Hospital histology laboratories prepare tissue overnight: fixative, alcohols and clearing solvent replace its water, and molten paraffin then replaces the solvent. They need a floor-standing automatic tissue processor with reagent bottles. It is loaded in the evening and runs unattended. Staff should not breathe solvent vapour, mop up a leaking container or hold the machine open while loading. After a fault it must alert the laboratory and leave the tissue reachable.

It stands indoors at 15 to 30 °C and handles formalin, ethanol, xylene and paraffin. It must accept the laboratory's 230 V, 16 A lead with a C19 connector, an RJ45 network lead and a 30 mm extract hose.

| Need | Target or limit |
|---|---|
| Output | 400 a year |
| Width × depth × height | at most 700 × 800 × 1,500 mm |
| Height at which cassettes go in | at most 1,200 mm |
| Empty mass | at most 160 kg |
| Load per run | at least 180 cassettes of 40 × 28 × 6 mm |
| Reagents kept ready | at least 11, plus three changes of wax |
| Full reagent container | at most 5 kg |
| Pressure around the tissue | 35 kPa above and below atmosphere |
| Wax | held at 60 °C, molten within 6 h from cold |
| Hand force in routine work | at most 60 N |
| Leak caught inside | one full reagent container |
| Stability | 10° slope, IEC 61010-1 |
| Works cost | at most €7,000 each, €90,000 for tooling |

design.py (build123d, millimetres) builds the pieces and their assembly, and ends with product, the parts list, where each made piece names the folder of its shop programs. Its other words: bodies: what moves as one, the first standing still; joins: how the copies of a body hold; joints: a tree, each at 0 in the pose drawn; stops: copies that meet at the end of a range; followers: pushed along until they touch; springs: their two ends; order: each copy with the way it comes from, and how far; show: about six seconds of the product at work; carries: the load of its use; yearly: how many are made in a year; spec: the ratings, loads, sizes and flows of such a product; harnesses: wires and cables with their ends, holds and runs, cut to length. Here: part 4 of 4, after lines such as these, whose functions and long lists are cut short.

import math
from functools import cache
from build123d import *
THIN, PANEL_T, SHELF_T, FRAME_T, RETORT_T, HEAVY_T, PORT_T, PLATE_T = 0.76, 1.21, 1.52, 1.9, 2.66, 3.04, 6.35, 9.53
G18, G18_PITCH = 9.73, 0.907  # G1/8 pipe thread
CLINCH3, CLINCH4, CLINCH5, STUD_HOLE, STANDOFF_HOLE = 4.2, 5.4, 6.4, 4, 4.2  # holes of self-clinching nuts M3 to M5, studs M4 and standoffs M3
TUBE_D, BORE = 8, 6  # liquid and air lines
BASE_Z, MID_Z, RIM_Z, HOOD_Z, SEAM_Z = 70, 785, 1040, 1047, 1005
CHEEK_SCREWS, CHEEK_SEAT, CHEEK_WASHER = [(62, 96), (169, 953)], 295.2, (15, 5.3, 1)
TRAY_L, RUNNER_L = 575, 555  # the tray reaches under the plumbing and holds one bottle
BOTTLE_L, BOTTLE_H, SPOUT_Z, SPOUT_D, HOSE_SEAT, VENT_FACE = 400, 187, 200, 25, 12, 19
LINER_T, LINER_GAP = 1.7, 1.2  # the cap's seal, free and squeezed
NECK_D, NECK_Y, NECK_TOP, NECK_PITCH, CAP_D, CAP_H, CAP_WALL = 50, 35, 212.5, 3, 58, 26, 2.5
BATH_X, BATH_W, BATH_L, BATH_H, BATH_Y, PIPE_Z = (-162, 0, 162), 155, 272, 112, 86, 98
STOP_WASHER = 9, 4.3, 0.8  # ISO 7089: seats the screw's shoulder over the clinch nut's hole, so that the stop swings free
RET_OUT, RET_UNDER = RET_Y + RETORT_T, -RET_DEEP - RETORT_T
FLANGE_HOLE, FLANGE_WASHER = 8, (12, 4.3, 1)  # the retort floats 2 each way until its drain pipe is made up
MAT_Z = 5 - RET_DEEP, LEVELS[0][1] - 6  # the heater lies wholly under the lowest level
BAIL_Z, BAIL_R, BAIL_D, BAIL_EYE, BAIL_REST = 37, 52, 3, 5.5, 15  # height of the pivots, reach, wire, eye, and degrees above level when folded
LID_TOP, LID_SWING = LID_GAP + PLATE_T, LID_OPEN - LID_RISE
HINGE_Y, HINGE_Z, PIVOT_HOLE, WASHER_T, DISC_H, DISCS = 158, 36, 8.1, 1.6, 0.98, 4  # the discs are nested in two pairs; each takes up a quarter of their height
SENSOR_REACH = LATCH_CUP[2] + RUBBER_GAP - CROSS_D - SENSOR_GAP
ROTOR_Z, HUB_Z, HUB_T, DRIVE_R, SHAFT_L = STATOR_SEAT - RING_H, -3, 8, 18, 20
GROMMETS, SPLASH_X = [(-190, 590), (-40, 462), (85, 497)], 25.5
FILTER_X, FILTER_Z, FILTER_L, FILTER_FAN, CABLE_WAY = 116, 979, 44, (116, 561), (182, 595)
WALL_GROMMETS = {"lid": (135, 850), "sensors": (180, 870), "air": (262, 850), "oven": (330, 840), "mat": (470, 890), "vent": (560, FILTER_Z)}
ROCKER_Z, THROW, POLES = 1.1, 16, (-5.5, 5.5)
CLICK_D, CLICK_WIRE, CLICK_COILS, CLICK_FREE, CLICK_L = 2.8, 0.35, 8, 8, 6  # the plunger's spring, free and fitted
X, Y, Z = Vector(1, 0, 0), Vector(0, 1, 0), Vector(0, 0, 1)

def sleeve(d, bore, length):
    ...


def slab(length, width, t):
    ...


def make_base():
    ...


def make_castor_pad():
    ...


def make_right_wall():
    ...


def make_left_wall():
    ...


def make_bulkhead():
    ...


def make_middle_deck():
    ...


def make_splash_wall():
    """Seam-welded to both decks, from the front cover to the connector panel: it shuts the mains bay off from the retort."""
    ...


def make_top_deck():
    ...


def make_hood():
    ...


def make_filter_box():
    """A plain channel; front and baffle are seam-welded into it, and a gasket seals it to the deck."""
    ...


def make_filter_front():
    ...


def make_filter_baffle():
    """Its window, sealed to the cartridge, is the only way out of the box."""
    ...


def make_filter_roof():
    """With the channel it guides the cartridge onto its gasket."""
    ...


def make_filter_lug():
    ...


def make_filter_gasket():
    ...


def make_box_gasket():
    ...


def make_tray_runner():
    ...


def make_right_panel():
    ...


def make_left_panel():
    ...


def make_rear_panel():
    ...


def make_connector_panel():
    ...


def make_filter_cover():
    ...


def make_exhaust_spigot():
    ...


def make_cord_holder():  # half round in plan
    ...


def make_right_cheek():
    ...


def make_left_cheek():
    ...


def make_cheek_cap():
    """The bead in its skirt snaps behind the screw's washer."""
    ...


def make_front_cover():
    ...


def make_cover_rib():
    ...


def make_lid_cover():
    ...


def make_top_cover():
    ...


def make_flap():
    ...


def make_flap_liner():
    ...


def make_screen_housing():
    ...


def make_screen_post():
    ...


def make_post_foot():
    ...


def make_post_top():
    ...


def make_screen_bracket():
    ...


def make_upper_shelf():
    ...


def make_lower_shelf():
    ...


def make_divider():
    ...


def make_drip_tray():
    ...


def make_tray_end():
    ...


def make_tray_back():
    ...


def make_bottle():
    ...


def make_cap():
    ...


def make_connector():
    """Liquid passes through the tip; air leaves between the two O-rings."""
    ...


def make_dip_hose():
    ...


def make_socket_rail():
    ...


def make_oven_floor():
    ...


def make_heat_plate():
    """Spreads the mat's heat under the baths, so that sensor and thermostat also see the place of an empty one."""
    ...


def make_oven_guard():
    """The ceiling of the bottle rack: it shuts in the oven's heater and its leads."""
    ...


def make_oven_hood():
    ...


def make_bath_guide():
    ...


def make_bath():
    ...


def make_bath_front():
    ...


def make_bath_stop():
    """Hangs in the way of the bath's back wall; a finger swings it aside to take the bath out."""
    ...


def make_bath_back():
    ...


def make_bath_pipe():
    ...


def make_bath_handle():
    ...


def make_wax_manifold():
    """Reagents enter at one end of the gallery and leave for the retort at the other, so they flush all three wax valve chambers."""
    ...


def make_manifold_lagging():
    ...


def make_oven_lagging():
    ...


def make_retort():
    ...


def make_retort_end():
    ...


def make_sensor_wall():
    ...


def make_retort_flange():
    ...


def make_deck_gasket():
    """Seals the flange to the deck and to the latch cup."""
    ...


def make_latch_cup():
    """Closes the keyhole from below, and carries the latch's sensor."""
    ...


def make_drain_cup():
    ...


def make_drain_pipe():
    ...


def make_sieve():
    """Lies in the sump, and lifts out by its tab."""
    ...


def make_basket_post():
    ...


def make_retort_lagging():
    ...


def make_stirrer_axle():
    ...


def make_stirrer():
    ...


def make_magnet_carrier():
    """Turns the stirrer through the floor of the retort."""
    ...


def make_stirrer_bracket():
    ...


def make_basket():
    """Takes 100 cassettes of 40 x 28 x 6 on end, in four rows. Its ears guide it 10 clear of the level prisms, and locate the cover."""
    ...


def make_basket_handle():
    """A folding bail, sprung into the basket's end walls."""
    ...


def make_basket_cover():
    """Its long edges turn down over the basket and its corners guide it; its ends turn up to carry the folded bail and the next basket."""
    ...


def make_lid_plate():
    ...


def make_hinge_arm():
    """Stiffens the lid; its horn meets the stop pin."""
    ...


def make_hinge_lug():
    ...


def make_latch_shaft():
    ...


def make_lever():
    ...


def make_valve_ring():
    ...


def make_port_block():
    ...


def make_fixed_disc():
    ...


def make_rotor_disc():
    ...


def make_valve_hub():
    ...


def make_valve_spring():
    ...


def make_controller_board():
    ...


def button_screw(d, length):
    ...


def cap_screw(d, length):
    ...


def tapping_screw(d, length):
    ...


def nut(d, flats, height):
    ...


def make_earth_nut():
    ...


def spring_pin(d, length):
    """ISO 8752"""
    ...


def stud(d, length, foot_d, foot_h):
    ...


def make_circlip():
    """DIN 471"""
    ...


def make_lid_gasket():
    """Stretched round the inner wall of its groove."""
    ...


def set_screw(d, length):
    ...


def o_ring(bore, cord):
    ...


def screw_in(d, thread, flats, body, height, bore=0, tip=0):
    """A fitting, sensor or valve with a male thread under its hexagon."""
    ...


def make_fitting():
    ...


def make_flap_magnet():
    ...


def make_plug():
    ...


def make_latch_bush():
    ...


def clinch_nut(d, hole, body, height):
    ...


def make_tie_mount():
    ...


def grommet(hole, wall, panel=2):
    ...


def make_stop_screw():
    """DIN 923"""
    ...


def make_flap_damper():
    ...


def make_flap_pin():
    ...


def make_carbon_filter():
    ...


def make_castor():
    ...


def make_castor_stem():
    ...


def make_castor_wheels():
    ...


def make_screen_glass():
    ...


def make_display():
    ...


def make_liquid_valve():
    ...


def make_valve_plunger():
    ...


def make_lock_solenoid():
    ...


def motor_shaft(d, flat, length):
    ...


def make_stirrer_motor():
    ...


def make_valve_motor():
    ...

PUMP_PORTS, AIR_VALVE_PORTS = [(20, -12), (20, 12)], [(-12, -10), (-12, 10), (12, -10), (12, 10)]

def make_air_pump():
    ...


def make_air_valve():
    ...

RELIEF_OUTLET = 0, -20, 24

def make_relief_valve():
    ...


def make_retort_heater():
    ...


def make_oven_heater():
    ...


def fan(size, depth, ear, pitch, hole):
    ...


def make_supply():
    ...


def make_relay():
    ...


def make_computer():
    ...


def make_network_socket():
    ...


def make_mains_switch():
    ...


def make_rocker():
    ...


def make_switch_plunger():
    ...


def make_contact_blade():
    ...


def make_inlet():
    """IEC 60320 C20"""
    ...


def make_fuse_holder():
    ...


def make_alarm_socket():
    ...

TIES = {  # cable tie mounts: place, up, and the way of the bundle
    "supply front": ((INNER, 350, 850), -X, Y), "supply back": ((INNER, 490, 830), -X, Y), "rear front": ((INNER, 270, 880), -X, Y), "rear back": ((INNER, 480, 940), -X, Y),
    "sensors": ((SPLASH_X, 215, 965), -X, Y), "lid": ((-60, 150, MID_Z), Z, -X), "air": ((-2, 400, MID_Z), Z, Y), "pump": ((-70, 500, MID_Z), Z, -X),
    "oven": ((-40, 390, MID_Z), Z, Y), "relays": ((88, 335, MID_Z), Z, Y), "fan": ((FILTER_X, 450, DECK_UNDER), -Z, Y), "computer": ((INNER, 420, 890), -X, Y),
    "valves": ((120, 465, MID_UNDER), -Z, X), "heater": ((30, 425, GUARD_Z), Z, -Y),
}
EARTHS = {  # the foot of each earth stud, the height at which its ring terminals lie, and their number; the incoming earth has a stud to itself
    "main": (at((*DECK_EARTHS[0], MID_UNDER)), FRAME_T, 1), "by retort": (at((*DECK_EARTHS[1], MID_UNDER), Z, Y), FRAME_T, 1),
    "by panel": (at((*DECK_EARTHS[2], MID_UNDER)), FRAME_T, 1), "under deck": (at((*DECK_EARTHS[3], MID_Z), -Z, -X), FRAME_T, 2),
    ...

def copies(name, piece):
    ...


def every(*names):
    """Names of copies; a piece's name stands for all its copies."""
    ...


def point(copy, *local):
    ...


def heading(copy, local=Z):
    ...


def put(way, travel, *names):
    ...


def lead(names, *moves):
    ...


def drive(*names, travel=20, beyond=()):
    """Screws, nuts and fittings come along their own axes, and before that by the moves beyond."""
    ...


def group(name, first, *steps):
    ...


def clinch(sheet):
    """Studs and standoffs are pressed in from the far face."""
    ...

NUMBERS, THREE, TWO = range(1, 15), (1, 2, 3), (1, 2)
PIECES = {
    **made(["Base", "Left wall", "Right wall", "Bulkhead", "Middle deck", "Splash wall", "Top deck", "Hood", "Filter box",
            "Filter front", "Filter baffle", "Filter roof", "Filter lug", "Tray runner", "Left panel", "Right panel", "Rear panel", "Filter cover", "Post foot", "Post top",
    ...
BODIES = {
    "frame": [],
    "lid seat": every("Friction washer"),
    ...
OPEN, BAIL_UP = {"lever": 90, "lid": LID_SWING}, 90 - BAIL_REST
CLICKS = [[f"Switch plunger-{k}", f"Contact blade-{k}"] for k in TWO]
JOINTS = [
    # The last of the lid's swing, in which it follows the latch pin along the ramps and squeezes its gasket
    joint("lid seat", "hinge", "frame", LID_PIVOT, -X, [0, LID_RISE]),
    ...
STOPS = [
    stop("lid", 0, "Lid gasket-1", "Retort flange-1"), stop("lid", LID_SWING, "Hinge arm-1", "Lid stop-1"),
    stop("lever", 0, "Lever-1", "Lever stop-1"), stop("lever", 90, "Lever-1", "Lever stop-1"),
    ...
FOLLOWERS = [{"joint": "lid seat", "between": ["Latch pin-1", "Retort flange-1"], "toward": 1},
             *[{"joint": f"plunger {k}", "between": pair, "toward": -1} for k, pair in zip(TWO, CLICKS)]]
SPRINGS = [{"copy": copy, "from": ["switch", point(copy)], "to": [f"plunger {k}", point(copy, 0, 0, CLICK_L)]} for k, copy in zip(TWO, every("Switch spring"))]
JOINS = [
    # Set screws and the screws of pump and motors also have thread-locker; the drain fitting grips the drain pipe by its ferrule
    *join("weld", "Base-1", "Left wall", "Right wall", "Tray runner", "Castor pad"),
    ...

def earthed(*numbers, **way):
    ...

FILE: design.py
def bottle_steps(k):
    dip = [{"put": [copy], "in_place": "threaded"} for copy in every("Dip hose")[k - 1:k]]
    return [group(f"spout {k}", f"Connector-{k}", put(Y, 40, f"Vent O-ring-{k}", f"Tip O-ring-{k}")), group(f"cap {k}", f"Cap-{k}", put(-Z, 30, f"Cap liner-{k}")),
            group(f"bottle {k}", f"Bottle-{k}", *dip, put(Y, 20, f"@spout {k}"), put(Z, 30, f"@cap {k}")),
            put(-Y, 500, f"@bottle {k}")]


def bath_steps(k):
    return [group(f"bath {k}", f"Bath back-{k}", put(-Y, 40, f"Bath pipe-{k}"), put(-Y, 60, f"Bath-{k}"), put(-Y, 20, f"Bath front-{k}"), put(-Y, 20, f"Bath handle-{k}")),
            put(-Y, 400, f"@bath {k}")]


def basket_steps(k):
    return [group(f"basket {k}", f"Basket-{k}", *[put(Z, 50, f"{n}-{k}") for n in ("Cassette", "Basket cover", "Basket handle")]), put(Z, 200, f"@basket {k}")]


ORDER = [
    # Frame
    {"put": ["Base-1"]}, *clinch("Base"), put(-Z, 30, "Tray runner"),
    group("left", "Left wall", *clinch("Left wall")), put(Z, 60, "@left"), group("right", "Right wall", *clinch("Right wall")), put(Z, 60, "@right"),
    lead(["Bulkhead"], 25 * Z, 260 * Y), put(Z, 50, "Castor pad"),
    group("middle", "Middle deck", *clinch("Middle deck"), put(Z, 40, "Splash wall")), put(Y, 620, "@middle"),
    group("hood", "Hood", *clinch("Hood")), group("top", "Top deck", *clinch("Top deck"), put(Z, 50, "@hood")), put(Z, 110, "@top"),
    put(-Z, 30, "Castor stem", "Castor", "Castor wheels"), *drive("Castor nut-1", "Castor nut-2", travel=40, beyond=[-80 * Y]), *drive("Castor nut-3", "Castor nut-4", travel=40),
    *drive("Grommet", "Screen grommet", "Wall grommet"), *drive(*every("Tie mount")[:-1], travel=70),
    put(Z, 40, "Top cover"), *drive("Top cover screw"), put(-Z, 40, "Fan-1"), *drive("Fan nut-1", "Fan nut-2", travel=40),
    group("filter", "Filter box", *[put(Z, 80, n) for n in ("Filter baffle", "Filter front", "Filter roof", "Filter lug")], *drive("Filter fitting", "Fan grommet"), *drive("Fitting nut"), put(Y, 50, "Filter gasket-1")),
    lead(["Box gasket"], -40 * Z, 130 * Y), lead(["@filter"], -40 * Z, 130 * Y), *drive("Filter box screw", travel=30),
    lead(["Power supply"], 30 * Z, 320 * Y), *drive("Supply screw"),
    # Rotary valve
    lead(["Valve motor", "Valve motor shaft"], 30 * Z, 120 * Y), *drive("Valve motor screw"),
    group("hub", "Valve hub", put(-Z, 30, "Drive pin")), put(-Z, 30, "@hub"), *drive("Hub set screw", travel=25, beyond=[-40 * Z]),
    group("valve", "Port block", *drive("Valve fitting", "Disc dowel"), *[put(Z, 60, n) for n in ("Port O-ring", "Fixed disc", "Rotor disc", "Valve ring", "Valve spring")]),
    lead(["@valve"], -50 * Z, 170 * Y), *drive("Valve screw", travel=65),
    # Oven
    group("manifold", "Wax manifold", *drive("Gallery plug-3", "Reagent fitting"), put(Y, 40, "Liquid valve", "Valve plunger"), put(Y, 40, "Manifold heater"), put(-Y, 10, "Bath O-ring"),
          *drive("Temperature probe-3"), put(Z, 30, "Manifold lagging-1"), put(-Z, 30, "Manifold lagging-2")),
    group("oven", "Oven floor", *drive("Earth weld stud-2"), put(Z, 130, "Bath guide"), put(Z, 130, "Oven hood"), put(Y, 20, "@manifold"),
          put(-Z, 60, "Heat plate"), *drive("Temperature probe-1", "Manifold screw"), put(-Z, 60, "Oven heater"), put(-Z, 60, "Oven lagging-1"), put(Z, 20, "Oven lagging-2")),
    put(-Y, 440, "@oven"), *drive("Oven screw", travel=9, beyond=[-60 * Z]), *drive("Drain fitting", travel=30),
    group("guard", "Oven guard", *drive(every("Tie mount")[-1])), lead(["@guard"], -40 * Z, -420 * Y), *drive("Guard screw", beyond=[-25 * Z]),
    # Bottle rack
    *[step for k in TWO for step in (group(f"rail {k}", f"Socket rail-{k}", *drive(f"Gallery plug-{k}")), put(Y, 250, f"@rail {k}"))],
    *drive("Rail screw", "Rail fitting", "Vent fitting"),
    group("lower shelf", "Lower shelf", *[put(Z, 20, d) for d in every("Divider")[6:]]), lead(["@lower shelf"], 40 * Z, -420 * Y),
    group("upper shelf", "Upper shelf", *[put(Z, 20, d) for d in every("Divider")[:6]]), put(-Y, 420, "@upper shelf"),
    *drive("Shelf screw", beyond=[-25 * Z]),
    # Retort
    group("carrier", "Magnet carrier", put(Z, 10, "Drive magnet")),
    group("retort", "Retort", put(Z, 170, "Basket post", "Stirrer axle"), put(-Z, 20, "Drain cup"), put(-Z, 20, "Drain pipe"), put(-Z, 20, "Stirrer bracket"),
          put(-X, 20, "Retort end"), put(X, 20, "Sensor wall"), put(Z, 20, "Retort flange"), put(Z, 20, "Hinge lug"), *drive("Earth weld stud-1", "Lid stop"), put(-Y, 100, "@carrier"),
          put(-Z, 40, "Stirrer motor", "Stirrer motor shaft"), *drive("Stirrer motor screw", travel=8), *drive("Carrier set screw", travel=26),
          put(-X, 220, "Retort heater"), *drive("Retort lagging"), put(-Z, 30, "Lock solenoid", "Lock pin"), put(-Z, 90, "Drain heater")),
    put(Z, 30, "Deck gasket"), put(Z, 340, "@retort"), *drive("Flange washer"), *drive("Flange screw", "Level sensor", "Pressure sensor", "Relief valve", "Air fitting", "Temperature probe-2"),
    put(Z, 180, "Sieve"),
    group("stirrer", "Stirrer", put(-Z, 20, "Stirrer magnet"), *drive("Magnet nut")), put(Z, 180, "@stirrer"), *basket_steps(1), *basket_steps(2),
    # Lid
    group("lever", "Latch shaft", put(Z, 40, "Lever")),  # the lever is cast round the shaft, not pushed on
    group("lid", "Lid plate", *drive("Latch bush", "Lever stop"), put(-Z, 10, "Lid gasket"), put(Z, 20, "Hinge arm"), *drive("Arm screw"),
          put(Z, 70, "Lid cover"), *drive("Lid screw"), put(Z, 50, "@lever"), put(-Z, 30, "Latch clip")),
    put(Z, 80, "@lid"), lead(["Latch pin"], 30 * X, -80 * Z), put(Y, 60, "Friction washer"),
    *drive("Hinge bolt", travel=42, beyond=[60 * Y]), *[step for n in (*every("Disc spring"), "Hinge nut") for step in drive(n, travel=18, beyond=[60 * Y])],
    group("cup", "Latch cup", *drive("Lid sensor")), lead(["@cup"], -60 * Z, -160 * Y), *drive("Cup screw", travel=60, beyond=[-160 * Y]),
    # Pump and electronics. Each earth nut goes on after its ring terminals, and clamps them on a bare, masked spot
    lead(["Air pump", "Air valve", "Computer", "Heater relay"], 30 * Z, 260 * Y), *drive("Unit screw", travel=100), *earthed(1, 3, 5, travel=100),
    *earthed(2, travel=40, beyond=[-230 * Y]), *earthed(4, travel=40, beyond=[140 * Y]), *earthed(7, 8, travel=15),
    lead(["Controller board"], 30 * Z, -290 * Y), *drive("Board screw", travel=40),
    group("connections", "Connector panel", *clinch("Connector panel"),
          *drive("Mains inlet", "Fuse holder", "Alarm socket", "Network socket", "Fan-2", "Supply fan", travel=50), put(Y, 30, "Mains switch", "Rocker", "Switch plunger", "Switch spring", "Contact blade"),
          *drive("Panel nut", travel=50), *drive("Inlet screw", "Supply fan screw", "Fan nut-3", "Fan nut-4"), *earthed(6)),
    put(Y, 60, "@connections"), *drive("Connector panel screw"),
    # Screen
    group("post", "Post top", *clinch("Post top"), put(-Z, 20, "Screen post"), put(-Z, 20, "Post foot-1")), put(Z, 80, "@post"), *drive(*every("Post screw")[:4]),
    group("screen", "Screen bracket", put(-Z, 20, "Post foot-2"), put(heading("Display-1", -Y), 40, "Screen housing"), *drive("Screen screw"),
          put(heading("Display-1", -Y), 50, "Screen glass", "Display")),
    put(Z, 40, "@screen"), *drive(*every("Post screw")[4:], travel=12),
    # Covers, baths and bottles
    *[step for k in THREE for step in bath_steps(k)], *drive("Stop washer"), put(-Y, 20, "Bath stop"), *drive("Stop screw"),
    group("front cover", "Front cover", put(Y, 150, "Cover rib")), lead(["@front cover"], 26 * Z, -160 * Y), *drive("Rib screw", travel=16),
    put(-X, 40, "Left panel"), put(X, 40, "Right panel"),
    group("rear", "Rear panel", *drive("Earth weld stud-3"), *earthed(9)), put(Y, 30, "@rear"), put(Y, 70, "Carbon filter"),
    group("exhaust", "Filter cover", put(Y, 20, "Exhaust spigot"), put(-Y, 20, "Filter gasket-2")), put(Y, 20, "@exhaust"), put(Y, 20, "Cord holder"), *drive("Panel screw", "Holder screw"),
    *drive("Flap magnet"), group("flap", "Flap", *drive("Flap damper", "Flap pin", travel=35), *drive("Flap washer"), put(Y, 20, "Flap liner"), *drive("Liner screw")),
    put(-X, 50, "Left cheek"), lead(["@flap"], 15 * X, -80 * Y), put(X, 50, "Right cheek"),
    *[step for n in ("Cheek washer", "Cheek screw", "Cheek cap") for step in drive(n)], *drive("Cheek boss screw", beyond=[-40 * Z]),
    group("tray", "Drip tray", put(-Y, 20, "Tray end"), put(Y, 20, "Tray back")), put(-Y, 480, "@tray"),
    *[step for k in NUMBERS for step in bottle_steps(k)],
]

# ---------------------------------------------------------------- Wiring and hoses
def coils(motor):
    return " ".join(f"{motor}_{end}" for end in ("2B", "2A", "1A", "1B"))


SOCKETS = {  # the units on each socket of the controller board, and their nets from pin 1 on; +24V_A to +24V_G each have a fuse
    "J1": {"Power supply-1": "VIN GND"},
    "J2": {**{f"Level sensor-{k}": f"+5V GND LEVEL{k}" for k in THREE}, "Pressure sensor-1": "+5V GND PRESSURE", "Temperature probe-2": "GND T_RETORT", "Retort heater-1": "GND T_MAT"},
    "J3": {"Lock solenoid-1": "+24V_A LOCK_LOW", "Lid sensor-1": "+24V_A GND LID", "Stirrer motor-1": coils("STIR")},
    "J4": {"Air pump-1": "+24V_B PUMP_LOW", "Air valve-1": "+24V_B AIR_LOW +24V_B VACUUM_LOW", "Valve motor-1": coils("VALVE") + " +5V GND INDEX", "Drain heater-1": "+24V_B GND"},
    "J5": {**{f"Liquid valve-{k}": f"+24V_C V{k}_LOW" for k in range(1, 5)}, "Manifold heater-1": "+24V_D WAX1_LOW", "Manifold heater-2": "+24V_E WAX2_LOW",
           "Temperature probe-1": "GND T_OVEN", "Temperature probe-3": "GND T_MANIFOLD"},
    "J6": {f"Heater relay-{k}": f"+24V_F HEAT{k}_LOW" for k in TWO},
    "J7": {"Fan-2": "+24V_F GND", "Supply fan-1": "+24V_F GND", "Alarm socket-1": "LOCAL_NC LOCAL_COM LOCAL_NO", "Alarm socket-2": "REMOTE_NC REMOTE_COM REMOTE_NO"},
    "J8": {"Fan-1": "+24V_F GND"},
    "J9": {"Computer-1": "+24V_G GND TX RX -"},
}
COLOURS = {"VIN": "red", "+24V": "red", "+5V": "orange", "GND": "black"}


def end(copy, by, local, out, row=None, **more):
    return {"on": copy, "by": by, "at": point(copy, *local), "out": heading(copy, out), **({"row": heading(copy, row)} if row else {}), **more}


def tie(name):
    copy = f"Tie mount-{list(TIES).index(name) + 1}"
    return {"tie": copy, "at": point(copy, 0, 0, 8), "along": heading(copy, X)}


def fork(at, along):
    return {"at": at, "along": tuple(along)}


def through(name):
    """From the mains bay through a grommet of the splash wall."""
    return [(SPLASH_X + x, *WALL_GROMMETS[name]) for x in (8, -8)]


def branches(start, **lengths):
    return [[start, length, key] for key, length in lengths.items()]


def harness(name, after, ends, runs, forks={}, cover=None, **conductors):
    ties = {stage: tie(stage) for run in runs for stage in run if stage in TIES}
    return {"name": name, "after": after, "ends": ends, "holds": {**ties, **forks}, "runs": [{"via": runs[0], "cover": cover}, *runs[1:]] if cover else runs, **conductors}


def loom(name, socket, leads, runs, forks={}, size="AWG24", by="lead", after="Board screw-1", **plug):
    """From a socket of the board to its units a, b, c ...; leads: where the wires leave each unit, their way and their row."""
    units = dict(zip("abcdefgh", SOCKETS[socket].items()))
    ends = {key: end(copy, by, *where[:3], **dict(zip(["pitch"], where[3:]))) for (key, (copy, _)), where in zip(units.items(), leads)}
    cores = [(net, f"{key}.{k}") for key, (_, nets) in units.items() for k, net in enumerate(nets.split(), 1) if net != "-"]
    amps = {"J1": 6, "J2": 0.02, "J5": 1.3, "J6": 0.02}.get(socket, 0.9)
    wires = [[net, f"board.{k}", to, f"{size} {COLOURS.get(net.split('_')[0], 'white')}", amps] for k, (net, to) in enumerate(cores, 1)]
    return harness(name, after, {"board": {"board": "Controller board-1", "ref": socket, **plug}, **ends}, runs, forks, "grey braid" if forks else None, wires=wires)


def cable(name, kind, d, a, b, *way, after="Board screw-1"):
    return harness(name, after, {"a": a, "b": b}, [["a", *way, "b"]], cables=[{"kind": kind, "d": d, "from": "a", "to": "b"}])


def port(copy, where=(0, 0), height=21):
    return end(copy, "fitting", (*where, height), Z)


def hose(name, a, b, *way):
    return cable(name, "PTFE hose 8x6", TUBE_D, a, b, *way)


MAINS = {
    **{f"inlet {n}": end("Mains inlet-1", "spade 6.3", (x, y, -22), -Z) for n, x, y in (("L", 6, -10), ("N", 6, 10), ("PE", -6, 0))},
    **{f"fuse {n} {io}": end(f"Fuse holder-{k}", "spade 4.8", local, way) for k, n in zip(TWO, "LN") for io, local, way in (("in", (0, 0, -42), -Z), ("out", (0, 6.5, -30), Y))},
    **{f"switch {n} {io}": end("Mains switch-1", "spade 6.3", (x, y, -17), -Z) for n, y in zip("NL", POLES) for io, x in (("in", -8), ("out", 8))},
    **{f"supply {n}": end("Power supply-1", "fork", (x, 74, 18), Y, Z) for n, x in (("PE", -41), ("L", -31.5), ("N", -22))},
    **{f"relay {k} {io}": end(f"Heater relay-{k}", "fork", (x, 24, 23), Y, Z) for k in TWO for io, x in (("in", 12.7), ("out", -12.7))},
    "retort mat": end("Retort heater-1", "lead", (86, RET_OUT + 5, MAT_Z[1] - 12), X, Z),
    "oven mat": end("Oven heater-1", "lead", (0, 140, -5.5), Y, X),
    "splice": {"by": "splice", "at": (135, 505, 850), "along": (-1, 0, 0)},
    **{f"earth {name}": end(copy, "ring M4", (0, 0, EARTHS[name][1]), X, Z) for name, copy in zip(EARTHS, every("Earth stud", "Earth weld stud"))},
}


def mains(name, runs, *wires, forks={}):
    """Each wire is a net and its two terminals."""
    colours = {"L": "brown", "N": "blue", "P": "green-yellow"}
    cores = [[net, *[t if "." in t else f"{t}.1" for t in terminals], f"AWG14 silicone {colours[net[0]]}", amps] for net, *terminals, amps in wires]
    return harness(name, "Connector panel screw-1", {stage: MAINS[stage] for run in runs for stage in run if stage in MAINS}, runs, forks, wires=cores)


def link(name, *run):
    net, amps = ("PE", 0) if name.startswith("PE") else (name, 7)
    return mains(name, [run], *[(net, a, b, amps) for a, b in zip(run[::2], run[2::2])])


BOTTLE_PORTS = (11, 12, 13, 1, 2, 3, 4, 10, 9, 8, 7, 6, 5)  # the valve fitting of each reagent bottle
BOTTLE_HOSES = (270, 208, 178, 165, 178, 208, 270, 490, 465, 453, 448, 446, 455)

HARNESSES = [
    loom("24 V", "J1", [((30, 74, 18), Y, X, 9.5)], [["board", 105, "supply front", 150, "supply back", 50, "a"]], size="AWG18", by="fork"),
    loom("Retort sensors", "J2", [((0, 0, h), Z, X) for h in (22, 22, 22, 32, 14)] + [((86, -RET_OUT - 3.5, MAT_Z[1] - 6), X, Z)],
         [["board", 215, *through("sensors"), "sensors", 42, "y"], *branches("y", a=65, b=70, c=100, d=125, e=130, f=85)], {"y": fork((14, 255, 965), Y)}),
    loom("Lid and stirrer", "J3", [((0, 0, 40), Z, X), ((0, 0, 25), Z, X), ((0, -21, -28), -Y, X)],
         [["board", 215, *through("lid"), "lid", 95, "y"], *branches("y", a=170, b=170, c=130)], {"y": fork((-120, 200, 830), Z)}),
    loom("Air and selector", "J4", [((-55, 0, 22), -X, Y), ((-50, 0, 20), -X, Y), ((0, -21, -80), -Y, X), ((7, 0, 8), X, Z)],
         [["board", 245, *through("air"), "air", 75, "y", 85, "pump", 100, "z"], *branches("y", c=105, d=185), *branches("z", a=110, b=35)],
         {"y": fork((0, 470, 800), Y), "z": fork((-160, 528, 795), -X)}),
    loom("Oven", "J5", [*[((0, 0, 42), Z, X)] * 4, *[((0, 0, 34), Z, X)] * 2, *[((0, 0, 14), Z, X)] * 2],
         [["board", 220, *through("oven"), "oven", 135, (*GROMMETS[1], MID_Z), "y", 60, "z", 135, "valves"],
          *branches("y", a=145, e=70), *branches("z", b=50, g=145, h=65), *branches("valves", c=60, d=100, f=70)],
         {"y": fork((-40, 465, 735), -Z), "z": fork((10, 470, 715), X)}),
    loom("Heater control", "J6", [((0, -18, 23), -Y, X, 25.4)] * 2, [["board", 95, "relays"], *branches("relays", a=70, b=70)], by="fork"),
    loom("Rear panel", "J7", [((0, 29.8, 18), Y, Z), ((0, 20, 6), Y, X), ((0, 0, -18), -Z, X), ((0, 0, -18), -Z, X)],
         [["board", 140, "rear front", 230, "rear back", 105, "y"], *branches("y", a=130, b=215, c=70, d=95)], {"y": fork((215, 570, 940), -X)}, after="Connector panel screw-1"),
    loom("Filter fan", "J8", [((0, 29.8, 10), Y, X)], [["board", 365, "fan", 90, "a"]], fitted_in_place=True),
    loom("Computer", "J9", [((0, -30, 76), Z, X)], [["board", 195, "computer", 185, "a"]], by="JST XH 4"),
    cable("Display", "USB cable", 4, end("Computer-1", "USB-C", (-1, 5, 76), Z, X), end("Display-1", "USB-C", (46, 31, 66), -Z, X), 295, (*CABLE_WAY, HOOD_Z), after="Post screw-8"),
    cable("Network", "Cat6 patch cable", 4, end("Computer-1", "RJ45", (0, -50, 64), -Y, X), end("Network socket-1", "RJ45", (0, 0, -30), -Z, Y), 155, after="Connector panel screw-1"),
    link("L in", "inlet L", 65, "fuse L in"), link("L fused", "fuse L out", 85, "switch L in"),
    link("N in", "inlet N", 85, "fuse N in"), link("N fused", "fuse N out", 130, "switch N in"),
    link("L", "switch L out", 135, "supply L", 80, "relay 2 in", 70, "relay 1 in"), link("PE", "inlet PE", 80, "earth main"), link("PE supply", "earth supply", 52, "supply PE"),
    link("PE retort", "earth by retort", 115, "earth retort"), link("PE panel", "earth by panel", 115, "earth panel"), link("PE oven", "earth oven", 215, "earth under deck", 250, "earth rear"),
    mains("Heaters", [["switch N out", 135, "supply N", 80, "splice", 60, "y"], ["y", 80, "relay 1 out"], ["y", 80, "relay 2 out"], ["y", 190, *through("mat"), "retort mat"],
                      ["y", 270, (*GROMMETS[2], MID_Z), (80, 485, 690), "heater", 85, "oven mat"]],
          ("N", "switch N out", "supply N", 7), ("N", "supply N", "splice", 3.3), ("N", "splice", "retort mat.2", 1.3), ("N", "splice", "oven mat.2", 2),
          ("L retort", "relay 1 out", "retort mat", 1.3), ("L oven", "relay 2 out", "oven mat", 2), forks={"y": fork((85, 500, 850), -X)}),
    *[hose(f"Bottle {k}", port(f"Rail fitting-{k}"), port(f"Valve fitting-{n}"), length) for k, n, length in zip(NUMBERS, BOTTLE_PORTS, BOTTLE_HOSES)],
    hose("Reagent line", port("Valve fitting-14"), port("Reagent fitting-1"), 355),
    hose("Vent link", port("Vent fitting-2"), port("Vent fitting-4"), 340),
    hose("Vent to filter", port("Vent fitting-1"), port("Filter fitting-1"), 590, (-190, 583, MID_Z), *through("vent")[::-1]),
    hose("Relief", port("Vent fitting-3"), end("Relief valve-1", "fitting", RELIEF_OUTLET, -Y), 885, (-205, 590, 520), (-197, 594, MID_Z), (-150, 530, 920), (-20, 450, 930)),
    hose("Condensate", port("Rail fitting-14"), port("Air valve-1", AIR_VALVE_PORTS[3], 50), 875, (20, 628, 500), (-184, 594, MID_Z)),
    hose("Retort air", port("Air fitting-1"), port("Air valve-1", AIR_VALVE_PORTS[2], 50), 290),
    *[hose(name, port("Air pump-1", a, 70), port("Air valve-1", b, 50), 150) for name, a, b in zip(("Suction", "Pressure"), PUMP_PORTS, AIR_VALVE_PORTS)],
]


# ---------------------------------------------------------------- Ratings and routine work
def act(name, moved, end_value, grip, local, by, curve):
    return {"act": name, "joint": moved, "from": curve[0][0], "to": end_value, "grip": grip, "at": point(grip, *local), "by": by, "curve": curve, "source": "worked"}


def flow(of, inlet, outlet, valve=None, opened=0, shut=0):
    return {"of": of, "bar": 0.4, "in": inlet, "out": outlet, "bore": 4, **({"open": {valve: opened}, "shut": {valve: shut}} if valve else {})}


DRAIN = point("Drain cup-1", 0, 0, -6)
SPEC = {
    "size": [600, 710, 1320], "volts": 230, "watts": 1650, "bar": 0.4, "range_c": [15, 70],
    "hot": {"Retort heater-1": 85, "Oven heater-1": 85, "Manifold heater-1": 70, "Manifold heater-2": 70, "Drain heater-1": 70},
    "wetted": [f"{n}-1" for n in ("Retort", "Lid plate", "Lid gasket", "Basket", "Stirrer", "Bath", "Wax manifold", "Bottle", "Cap", "Cap liner", "Connector", "Dip hose",
                                  "Tip O-ring", "Socket rail", "Port block", "Port O-ring", "Fixed disc", "Rotor disc")],
    "meets": ["water", "formalin", "ethanol", "xylene", "paraffin"],
    "flows": [flow("paraffin", point("Bath pipe-2", 0, BATH_L - 36, 8), DRAIN, "valve 2", 4),
              flow("ethanol", point("Dip hose-4", 0, -45, 9 - SPOUT_Z), point("Rail fitting-4", 0, 0, 18)),
              flow("ethanol", point("Valve fitting-1", 0, 0, 18), point("Valve fitting-14", 0, 0, 18), "selector", 0, 180 / 13),
              flow("ethanol", point("Reagent fitting-1", 0, 0, 18), DRAIN, "valve 4", 4)],
    "loads": [{"in": "Retort-1", "bar": 0.4}, {"joint": "lever", "newtons": 50}, {"on": "Display-1", "newtons": 30, "way": [0, 1, 0]}],
    "acts": [
        act("rock the mains switch", "switch", THROW, "Rocker-1", (10, 0, 5.5), [*every("Switch spring"), *CLICKS], [[0, 0], [0.5, 5.8], [5.6, 6.4], [8, 1], [10.4, -4], [THROW, -3.8]]),
        act("pull a bottle", "bottle 4", 450, "Bottle-4", (0, 0, 80), [["Vent O-ring-4", "Socket rail-1"], ["Tip O-ring-4", "Socket rail-1"], ["Bottle-4", "Upper shelf-1"]],
            [[0, 0], [1, 50], [5, 35], [8, 3], [450, 3]]),
        {**act("screw cap", "cap", 1260, "Cap-4", (CAP_D / 2 - 0.5, 0, -10), [["Cap-4", "Bottle-4"], ["Cap liner-4", "Bottle-4"]], [[0, 0], [5, 1200], [40, 100], [1260, 30]]), "hold": "Bottle-4"},
        act("door", "flap", 90, "Flap-1", (0, 26, 796), ["Flap magnet-1", "oil in the dampers"], [[0, 0], [0.2, 35], [3, 10], [30, 5], [90, -1]]),
        act("drawer", "bath 2", 340, "Bath handle-2", (0, -30, 0), [["Bath O-ring-2", "Bath pipe-2"], ["Bath-2", "Oven floor-1"]], [[0, 0], [1, 18], [12, 14], [15, 5], [340, 5]]),
        act("lift the lid", "lid", LID_SWING, "Lever-1", (0, -27, 14), [["Friction washer-1", "Hinge arm-1"], ["Friction washer-2", "Hinge arm-2"], "Disc spring-1", "Disc spring-2"],
            [[0, 0], [1, 45], [45, 41], [LID_SWING, 27]]),
        act("raise the basket's handle", "bail 2", BAIL_UP, "Basket handle-2", (0, BAIL_R, 0), [], [[0, 0], [1, 0.15], [BAIL_UP, 0]]),
        act("lift", "basket 2", 220, "Basket handle-2", (0, BAIL_R, 0), [], [[0, 0], [1, 4], [220, 4]]),
        act("lid latch", "lever", 0, "Lever-1", (92, -27, 14), [["Latch pin-1", "Retort flange-1"], ["Lid gasket-1", "Retort flange-1"]], [[90, 0], [78, 1], [70, 10], [40, 18], [12, 25], [8, 13], [0, 13]]),
        act("pull the drip tray", "tray", TRAY_L, "Tray end-1", (0, -8, -3.4), [["Drip tray-1", "Tray runner-1"]], [[0, 0], [1, 7], [TRAY_L, 6]]),
    ],
}

if __name__ == "__main__":
    assembly = Compound(children=[
        *copies("Base", make_base()),  # Base
        *copies("Left wall", make_left_wall()),  # Left wall
        *copies("Right wall", make_right_wall()),  # Right wall
        *copies("Bulkhead", make_bulkhead()),  # Bulkhead
        *copies("Middle deck", make_middle_deck()),  # Middle deck
        *copies("Splash wall", make_splash_wall()),  # Splash wall
        *copies("Top deck", make_top_deck()),  # Top deck
        *copies("Hood", make_hood()),  # Hood
        *copies("Filter box", make_filter_box()),  # Filter box
        *copies("Filter baffle", make_filter_baffle()),  # Filter baffle
        *copies("Filter front", make_filter_front()),  # Filter front
        *copies("Filter roof", make_filter_roof()),  # Filter roof
        *copies("Filter lug", make_filter_lug()),  # Filter lug
        *copies("Tray runner", make_tray_runner()),  # Tray runner
        *copies("Left panel", make_left_panel()),  # Left panel
        *copies("Right panel", make_right_panel()),  # Right panel
        *copies("Rear panel", make_rear_panel()),  # Rear panel
        *copies("Filter cover", make_filter_cover()),  # Filter cover
        *copies("Post foot", make_post_foot()),  # Post foot
        *copies("Post top", make_post_top()),  # Post top
        *copies("Screen bracket", make_screen_bracket()),  # Screen bracket
        *copies("Screen post", make_screen_post()),  # Screen post
        *copies("Exhaust spigot", make_exhaust_spigot()),  # Exhaust spigot
        *copies("Castor pad", make_castor_pad()),  # Castor pad
        *copies("Connector panel", make_connector_panel()),  # Connector panel
        *copies("Flap liner", make_flap_liner()),  # Flap liner
        *copies("Left cheek", make_left_cheek()),  # Left cheek
        *copies("Right cheek", make_right_cheek()),  # Right cheek
        *copies("Top cover", make_top_cover()),  # Top cover
        *copies("Lid cover", make_lid_cover()),  # Lid cover
        *copies("Flap", make_flap()),  # Flap
        *copies("Lever", make_lever()),  # Lever
        *copies("Screen housing", make_screen_housing()),  # Screen housing
        *copies("Cord holder", make_cord_holder()),  # Cord holder
        *copies("Cheek cap", make_cheek_cap()),  # Cheek cap
        *copies("Front cover", make_front_cover()),  # Front cover
        *copies("Cover rib", make_cover_rib()),  # Cover rib
        *copies("Upper shelf", make_upper_shelf()),  # Upper shelf
        *copies("Lower shelf", make_lower_shelf()),  # Lower shelf
        *copies("Divider", make_divider()),  # Divider
        *copies("Drip tray", make_drip_tray()),  # Drip tray

        *copies("Tray end", make_tray_end()),  # Tray end
        *copies("Tray back", make_tray_back()),  # Tray back
        *copies("Oven floor", make_oven_floor()),  # Oven floor
        *copies("Oven hood", make_oven_hood()),  # Oven hood
        *copies("Oven guard", make_oven_guard()),  # Oven guard
        *copies("Heat plate", make_heat_plate()),  # Heat plate
        *copies("Bath stop", make_bath_stop()),  # Bath stop
        *copies("Bath guide", make_bath_guide()),  # Bath guide
        *copies("Bath", make_bath()),  # Bath
        *copies("Bath front", make_bath_front()),  # Bath front
        *copies("Bath back", make_bath_back()),  # Bath back
        *copies("Bath pipe", make_bath_pipe()),  # Bath pipe
        *copies("Bath handle", make_bath_handle()),  # Bath handle
        *copies("Retort", make_retort()),  # Retort
        *copies("Retort end", make_retort_end()),  # Retort end
        *copies("Sensor wall", make_sensor_wall()),  # Sensor wall
        *copies("Retort flange", make_retort_flange()),  # Retort flange
        *copies("Drain cup", make_drain_cup()),  # Drain cup
        *copies("Drain pipe", make_drain_pipe()),  # Drain pipe
        *copies("Sieve", make_sieve()),  # Sieve
        *copies("Basket post", make_basket_post()),  # Basket post
        *copies("Stirrer axle", make_stirrer_axle()),  # Stirrer axle
        *copies("Stirrer bracket", make_stirrer_bracket()),  # Stirrer bracket
        *copies("Basket", make_basket()),  # Basket
        *copies("Basket handle", make_basket_handle()),  # Basket handle
        *copies("Basket cover", make_basket_cover()),  # Basket cover
        *copies("Hinge lug", make_hinge_lug()),  # Hinge lug
        *copies("Latch shaft", make_latch_shaft()),  # Latch shaft
        *copies("Lid plate", make_lid_plate()),  # Lid plate
        *copies("Hinge arm", make_hinge_arm()),  # Hinge arm
        *copies("Socket rail", make_socket_rail()),  # Socket rail
        *copies("Wax manifold", make_wax_manifold()),  # Wax manifold
        *copies("Magnet carrier", make_magnet_carrier()),  # Magnet carrier
        *copies("Valve ring", make_valve_ring()),  # Valve ring
        *copies("Port block", make_port_block()),  # Port block
        *copies("Valve hub", make_valve_hub()),  # Valve hub
        *copies("Connector", make_connector()),  # Connector
        *copies("Oven lagging", make_oven_lagging()),  # Oven lagging
        *copies("Retort lagging", make_retort_lagging()),  # Retort lagging
        *copies("Manifold lagging", make_manifold_lagging()),  # Manifold lagging
        *copies("Filter gasket", make_filter_gasket()),  # Filter gasket
        *copies("Box gasket", make_box_gasket()),  # Box gasket
        *copies("Deck gasket", make_deck_gasket()),  # Deck gasket
        *copies("Latch cup", make_latch_cup()),  # Latch cup
        *copies("Stirrer", make_stirrer()),  # Stirrer
        *copies("Fixed disc", make_fixed_disc()),  # Fixed disc
        *copies("Rotor disc", make_rotor_disc()),  # Rotor disc
        *copies("Valve spring", make_valve_spring()),  # Valve spring
        *copies("Controller board", make_controller_board()),  # Controller board
        *copies("Dip hose", make_dip_hose()),  # Dip hose
        *copies("Bottle", make_bottle()),  # Bottle
        *copies("Cap", make_cap()),  # Cap
        *copies("Panel screw", button_screw(4, 8)),  # Panel screw
        *copies("Connector panel screw", button_screw(4, 8)),  # Connector panel screw
        *copies("Shelf screw", button_screw(4, 8)),  # Shelf screw
        *copies("Oven screw", button_screw(4, 8)),  # Oven screw
        *copies("Guard screw", button_screw(4, 8)),  # Guard screw
        *copies("Cup screw", button_screw(3, 20)),  # Cup screw
        *copies("Stop screw", make_stop_screw()),  # Stop screw
        *copies("Unit screw", button_screw(4, 8)),  # Unit screw
        *copies("Filter box screw", button_screw(4, 8)),  # Filter box screw
        *copies("Post screw", button_screw(4, 10)),  # Post screw
        *copies("Rib screw", tapping_screw(3.5, 13)),  # Rib screw
        *copies("Holder screw", button_screw(4, 16)),  # Holder screw
        *copies("Flange screw", button_screw(4, 16)),  # Flange screw
        *copies("Rail screw", button_screw(5, 10)),  # Rail screw
        *copies("Manifold screw", button_screw(5, 10)),  # Manifold screw
        *copies("Cheek screw", button_screw(5, 12)),  # Cheek screw
        *copies("Arm screw", button_screw(5, 16)),  # Arm screw
        *copies("Cheek washer", sleeve(*CHEEK_WASHER)),  # Cheek washer
        *copies("Flange washer", sleeve(*FLANGE_WASHER)),  # Flange washer
        *copies("Stop washer", sleeve(*STOP_WASHER)),  # Stop washer
        *copies("Stirrer motor screw", button_screw(3, 6)),  # Stirrer motor screw
        *copies("Valve motor screw", button_screw(3, 6)),  # Valve motor screw
        *copies("Board screw", button_screw(3, 6)),  # Board screw
        *copies("Inlet screw", button_screw(3, 8)),  # Inlet screw
        *copies("Supply screw", button_screw(3, 4)),  # Supply screw
        *copies("Valve screw", cap_screw(5, 60)),  # Valve screw
        *copies("Hinge bolt", cap_screw(8, 40)),  # Hinge bolt
        *copies("Top cover screw", tapping_screw(4.2, 16)),  # Top cover screw
        *copies("Lid screw", tapping_screw(4.2, 16)),  # Lid screw
        *copies("Screen screw", tapping_screw(4.2, 16)),  # Screen screw
        *copies("Cheek boss screw", tapping_screw(4.2, 16)),  # Cheek boss screw
        *copies("Liner screw", tapping_screw(3.5, 9.5)),  # Liner screw
        *copies("Supply fan screw", tapping_screw(3.5, 9.5)),  # Supply fan screw
        *copies("Carrier set screw", set_screw(4, 6)),  # Carrier set screw
        *copies("Hub set screw", set_screw(4, 20)),  # Hub set screw
        *copies("Castor nut", nut(10, 16, 11.4)),  # Castor nut
        *copies("Earth nut", make_earth_nut()),  # Earth nut
        *copies("Fan nut", nut(4, 7, 5)),  # Fan nut
        *copies("Hinge nut", nut(8, 13, 9.2)),  # Hinge nut
        *copies("Magnet nut", nut(3, 5.5, 4)),  # Magnet nut
        *copies("Friction washer", sleeve(20, 8.4, WASHER_T)),  # Friction washer
        *copies("Flap washer", sleeve(16, 8.4, WASHER_T)),  # Flap washer
        *copies("Clinch nut M3", clinch_nut(3, CLINCH3, 6.3, 1.5)),  # Clinch nut M3
        *copies("Clinch nut M4", clinch_nut(4, CLINCH4, 7.9, 2)),  # Clinch nut M4
        *copies("Clinch nut M5", clinch_nut(5, CLINCH5, 8.7, 2)),  # Clinch nut M5
        *copies("Standoff", sleeve(STANDOFF_HOLE, 3, 8)),  # Standoff
        *copies("Fan stud", sleeve(STUD_HOLE, 0, 12)),  # Fan stud
        *copies("Rib stud", sleeve(STUD_HOLE, 0, 16)),  # Rib stud
        *copies("Earth stud", sleeve(STUD_HOLE, 0, 12)),  # Earth stud
        *copies("Earth weld stud", stud(4, 12, 5.5, 1)),  # Earth weld stud
        *copies("Flap pin", make_flap_pin()),  # Flap pin
        *copies("Flap damper", make_flap_damper()),  # Flap damper
        *copies("Latch pin", spring_pin(5, 40)),  # Latch pin
        *copies("Lever stop", spring_pin(4, 16)),  # Lever stop
        *copies("Disc dowel", spring_pin(4, 16)),  # Disc dowel
        *copies("Drive pin", spring_pin(5, 32)),  # Drive pin
        *copies("Lid stop", spring_pin(6, 20)),  # Lid stop
        *copies("Latch clip", make_circlip()),  # Latch clip
        *copies("Drive magnet", sleeve(10, 0, 5)),  # Drive magnet
        *copies("Stirrer magnet", stud(3, 15, 10, 5)),  # Stirrer magnet
        *copies("Lid gasket", make_lid_gasket()),  # Lid gasket
        *copies("Port O-ring", o_ring(8, 2)),  # Port O-ring
        *copies("Vent O-ring", o_ring(25, 2.5)),  # Vent O-ring
        *copies("Tip O-ring", o_ring(9.5, 2.5)),  # Tip O-ring
        *copies("Bath O-ring", o_ring(9.5, 3.5)),  # Bath O-ring
        *copies("Cap liner", sleeve(49, 39.5, LINER_T)),  # Cap liner
        *copies("Disc spring", sleeve(16, 8.2, DISC_H)),  # Disc spring
        *copies("Latch bush", make_latch_bush()),  # Latch bush
        *copies("Grommet", grommet(40, 4)),  # Grommet
        *copies("Fan grommet", grommet(10, 2)),  # Fan grommet
        *copies("Wall grommet", grommet(20, 4.5, PANEL_T)),  # Wall grommet
        *copies("Screen grommet", grommet(20, 2.5)),  # Screen grommet
        *copies("Gallery plug", make_plug()),  # Gallery plug
        *copies("Rail fitting", make_fitting()),  # Rail fitting
        *copies("Vent fitting", make_fitting()),  # Vent fitting
        *copies("Valve fitting", make_fitting()),  # Valve fitting
        *copies("Filter fitting", make_fitting()),  # Filter fitting
        *copies("Reagent fitting", make_fitting()),  # Reagent fitting
        *copies("Drain fitting", make_fitting()),  # Drain fitting
        *copies("Air fitting", make_fitting()),  # Air fitting
        *copies("Tie mount", make_tie_mount()),  # Tie mount
        *copies("Fitting nut", nut(G18, 14, 4)),  # Fitting nut
        *copies("Castor", make_castor()),  # Castor
        *copies("Castor stem", make_castor_stem()),  # Castor stem
        *copies("Castor wheels", make_castor_wheels()),  # Castor wheels
        *copies("Flap magnet", make_flap_magnet()),  # Flap magnet
        *copies("Screen glass", make_screen_glass()),  # Screen glass
        *copies("Display", make_display()),  # Display
        *copies("Liquid valve", make_liquid_valve()),  # Liquid valve
        *copies("Valve plunger", make_valve_plunger()),  # Valve plunger
        *copies("Lock solenoid", make_lock_solenoid()),  # Lock solenoid
        *copies("Lock pin", sleeve(6, 0, 48.5)),  # Lock pin
        *copies("Stirrer motor", make_stirrer_motor()),  # Stirrer motor
        *copies("Stirrer motor shaft", motor_shaft(5, 2, 24)),  # Stirrer motor shaft
        *copies("Valve motor", make_valve_motor()),  # Valve motor
        *copies("Valve motor shaft", motor_shaft(8, 3, SHAFT_L)),  # Valve motor shaft
        *copies("Lid sensor", screw_in(12, SENSOR_REACH, 14, 12, 25)),  # Lid sensor
        *copies("Level sensor", screw_in(12, 6, 15, 12, 22, tip=4)),  # Level sensor
        *copies("Pressure sensor", screw_in(G18, 6, 14, 13, 32)),  # Pressure sensor
        *copies("Relief valve", make_relief_valve()),  # Relief valve
        *copies("Temperature probe", screw_in(4, 6, 8, 6, 14, tip=3)),  # Temperature probe
        *copies("Retort heater", make_retort_heater()),  # Retort heater
        *copies("Oven heater", make_oven_heater()),  # Oven heater
        *copies("Manifold heater", sleeve(6, 0, 34)),  # Manifold heater
        *copies("Drain heater", sleeve(14, TUBE_D, 55)),  # Drain heater
        *copies("Air pump", make_air_pump()),  # Air pump
        *copies("Air valve", make_air_valve()),  # Air valve
        *copies("Carbon filter", make_carbon_filter()),  # Carbon filter
        *copies("Fan", fan(60, 25, 4, 50, 4.5)),  # Fan
        *copies("Supply fan", fan(40, 10, 10, 32, 2.8)),  # Supply fan
        *copies("Power supply", make_supply()),  # Power supply
        *copies("Heater relay", make_relay()),  # Heater relay
        *copies("Computer", make_computer()),  # Computer
        *copies("Network socket", make_network_socket()),  # Network socket
        *copies("Mains switch", make_mains_switch()),  # Mains switch
        *copies("Rocker", make_rocker()),  # Rocker
        *copies("Switch plunger", make_switch_plunger()),  # Switch plunger
        *copies("Switch spring", sleeve(CLICK_D, CLICK_D - 2 * CLICK_WIRE, CLICK_L)),  # Switch spring
        *copies("Contact blade", make_contact_blade()),  # Contact blade
        *copies("Mains inlet", make_inlet()),  # Mains inlet
        *copies("Fuse holder", make_fuse_holder()),  # Fuse holder
        *copies("Alarm socket", make_alarm_socket()),  # Alarm socket
        *copies("Panel nut", nut(16, 19, 3)),  # Panel nut
        *copies("Cassette", slab(40, 28, 6)),  # Cassette
    ])

product = {
    "name": "Enclosed tissue processor",
    "yearly": 400,
    "pieces": PIECES, "bodies": BODIES, "joins": JOINS, "joints": JOINTS, "stops": STOPS, "followers": FOLLOWERS, "springs": SPRINGS, "order": ORDER, "harnesses": HARNESSES,
    "show": [{"move": {"lever": 90}, "seconds": 0.6}, {"move": {"lid": LID_SWING, "flap": 90, "bottle 11": 200}, "seconds": 1.2},
             {"move": {"bail 2": BAIL_UP, "basket 2": 190, "bath 2": 200}, "seconds": 1}, {"move": {"bail 2": 0, "basket 2": 0, "bath 2": 0, "bottle 11": 0}, "seconds": 1},
             {"move": {"lid": 0, "flap": 0}, "seconds": 1}, {"move": {"lever": 0}, "seconds": 0.5},
             {"move": {"lock": 8, "selector": 3 * 360 / 13, "valve 4": 4, "stirrer drive": 720, "stirrer": 720}, "seconds": 1, "steady": True}],
    "carries": [{"on": [shelf], "newtons": 290} for shelf in every("Upper shelf", "Lower shelf")] + [{"on": ["Oven floor-1"], "newtons": 100}, {"on": ["Top cover-1"], "newtons": 50}],
    "spec": SPEC,
}
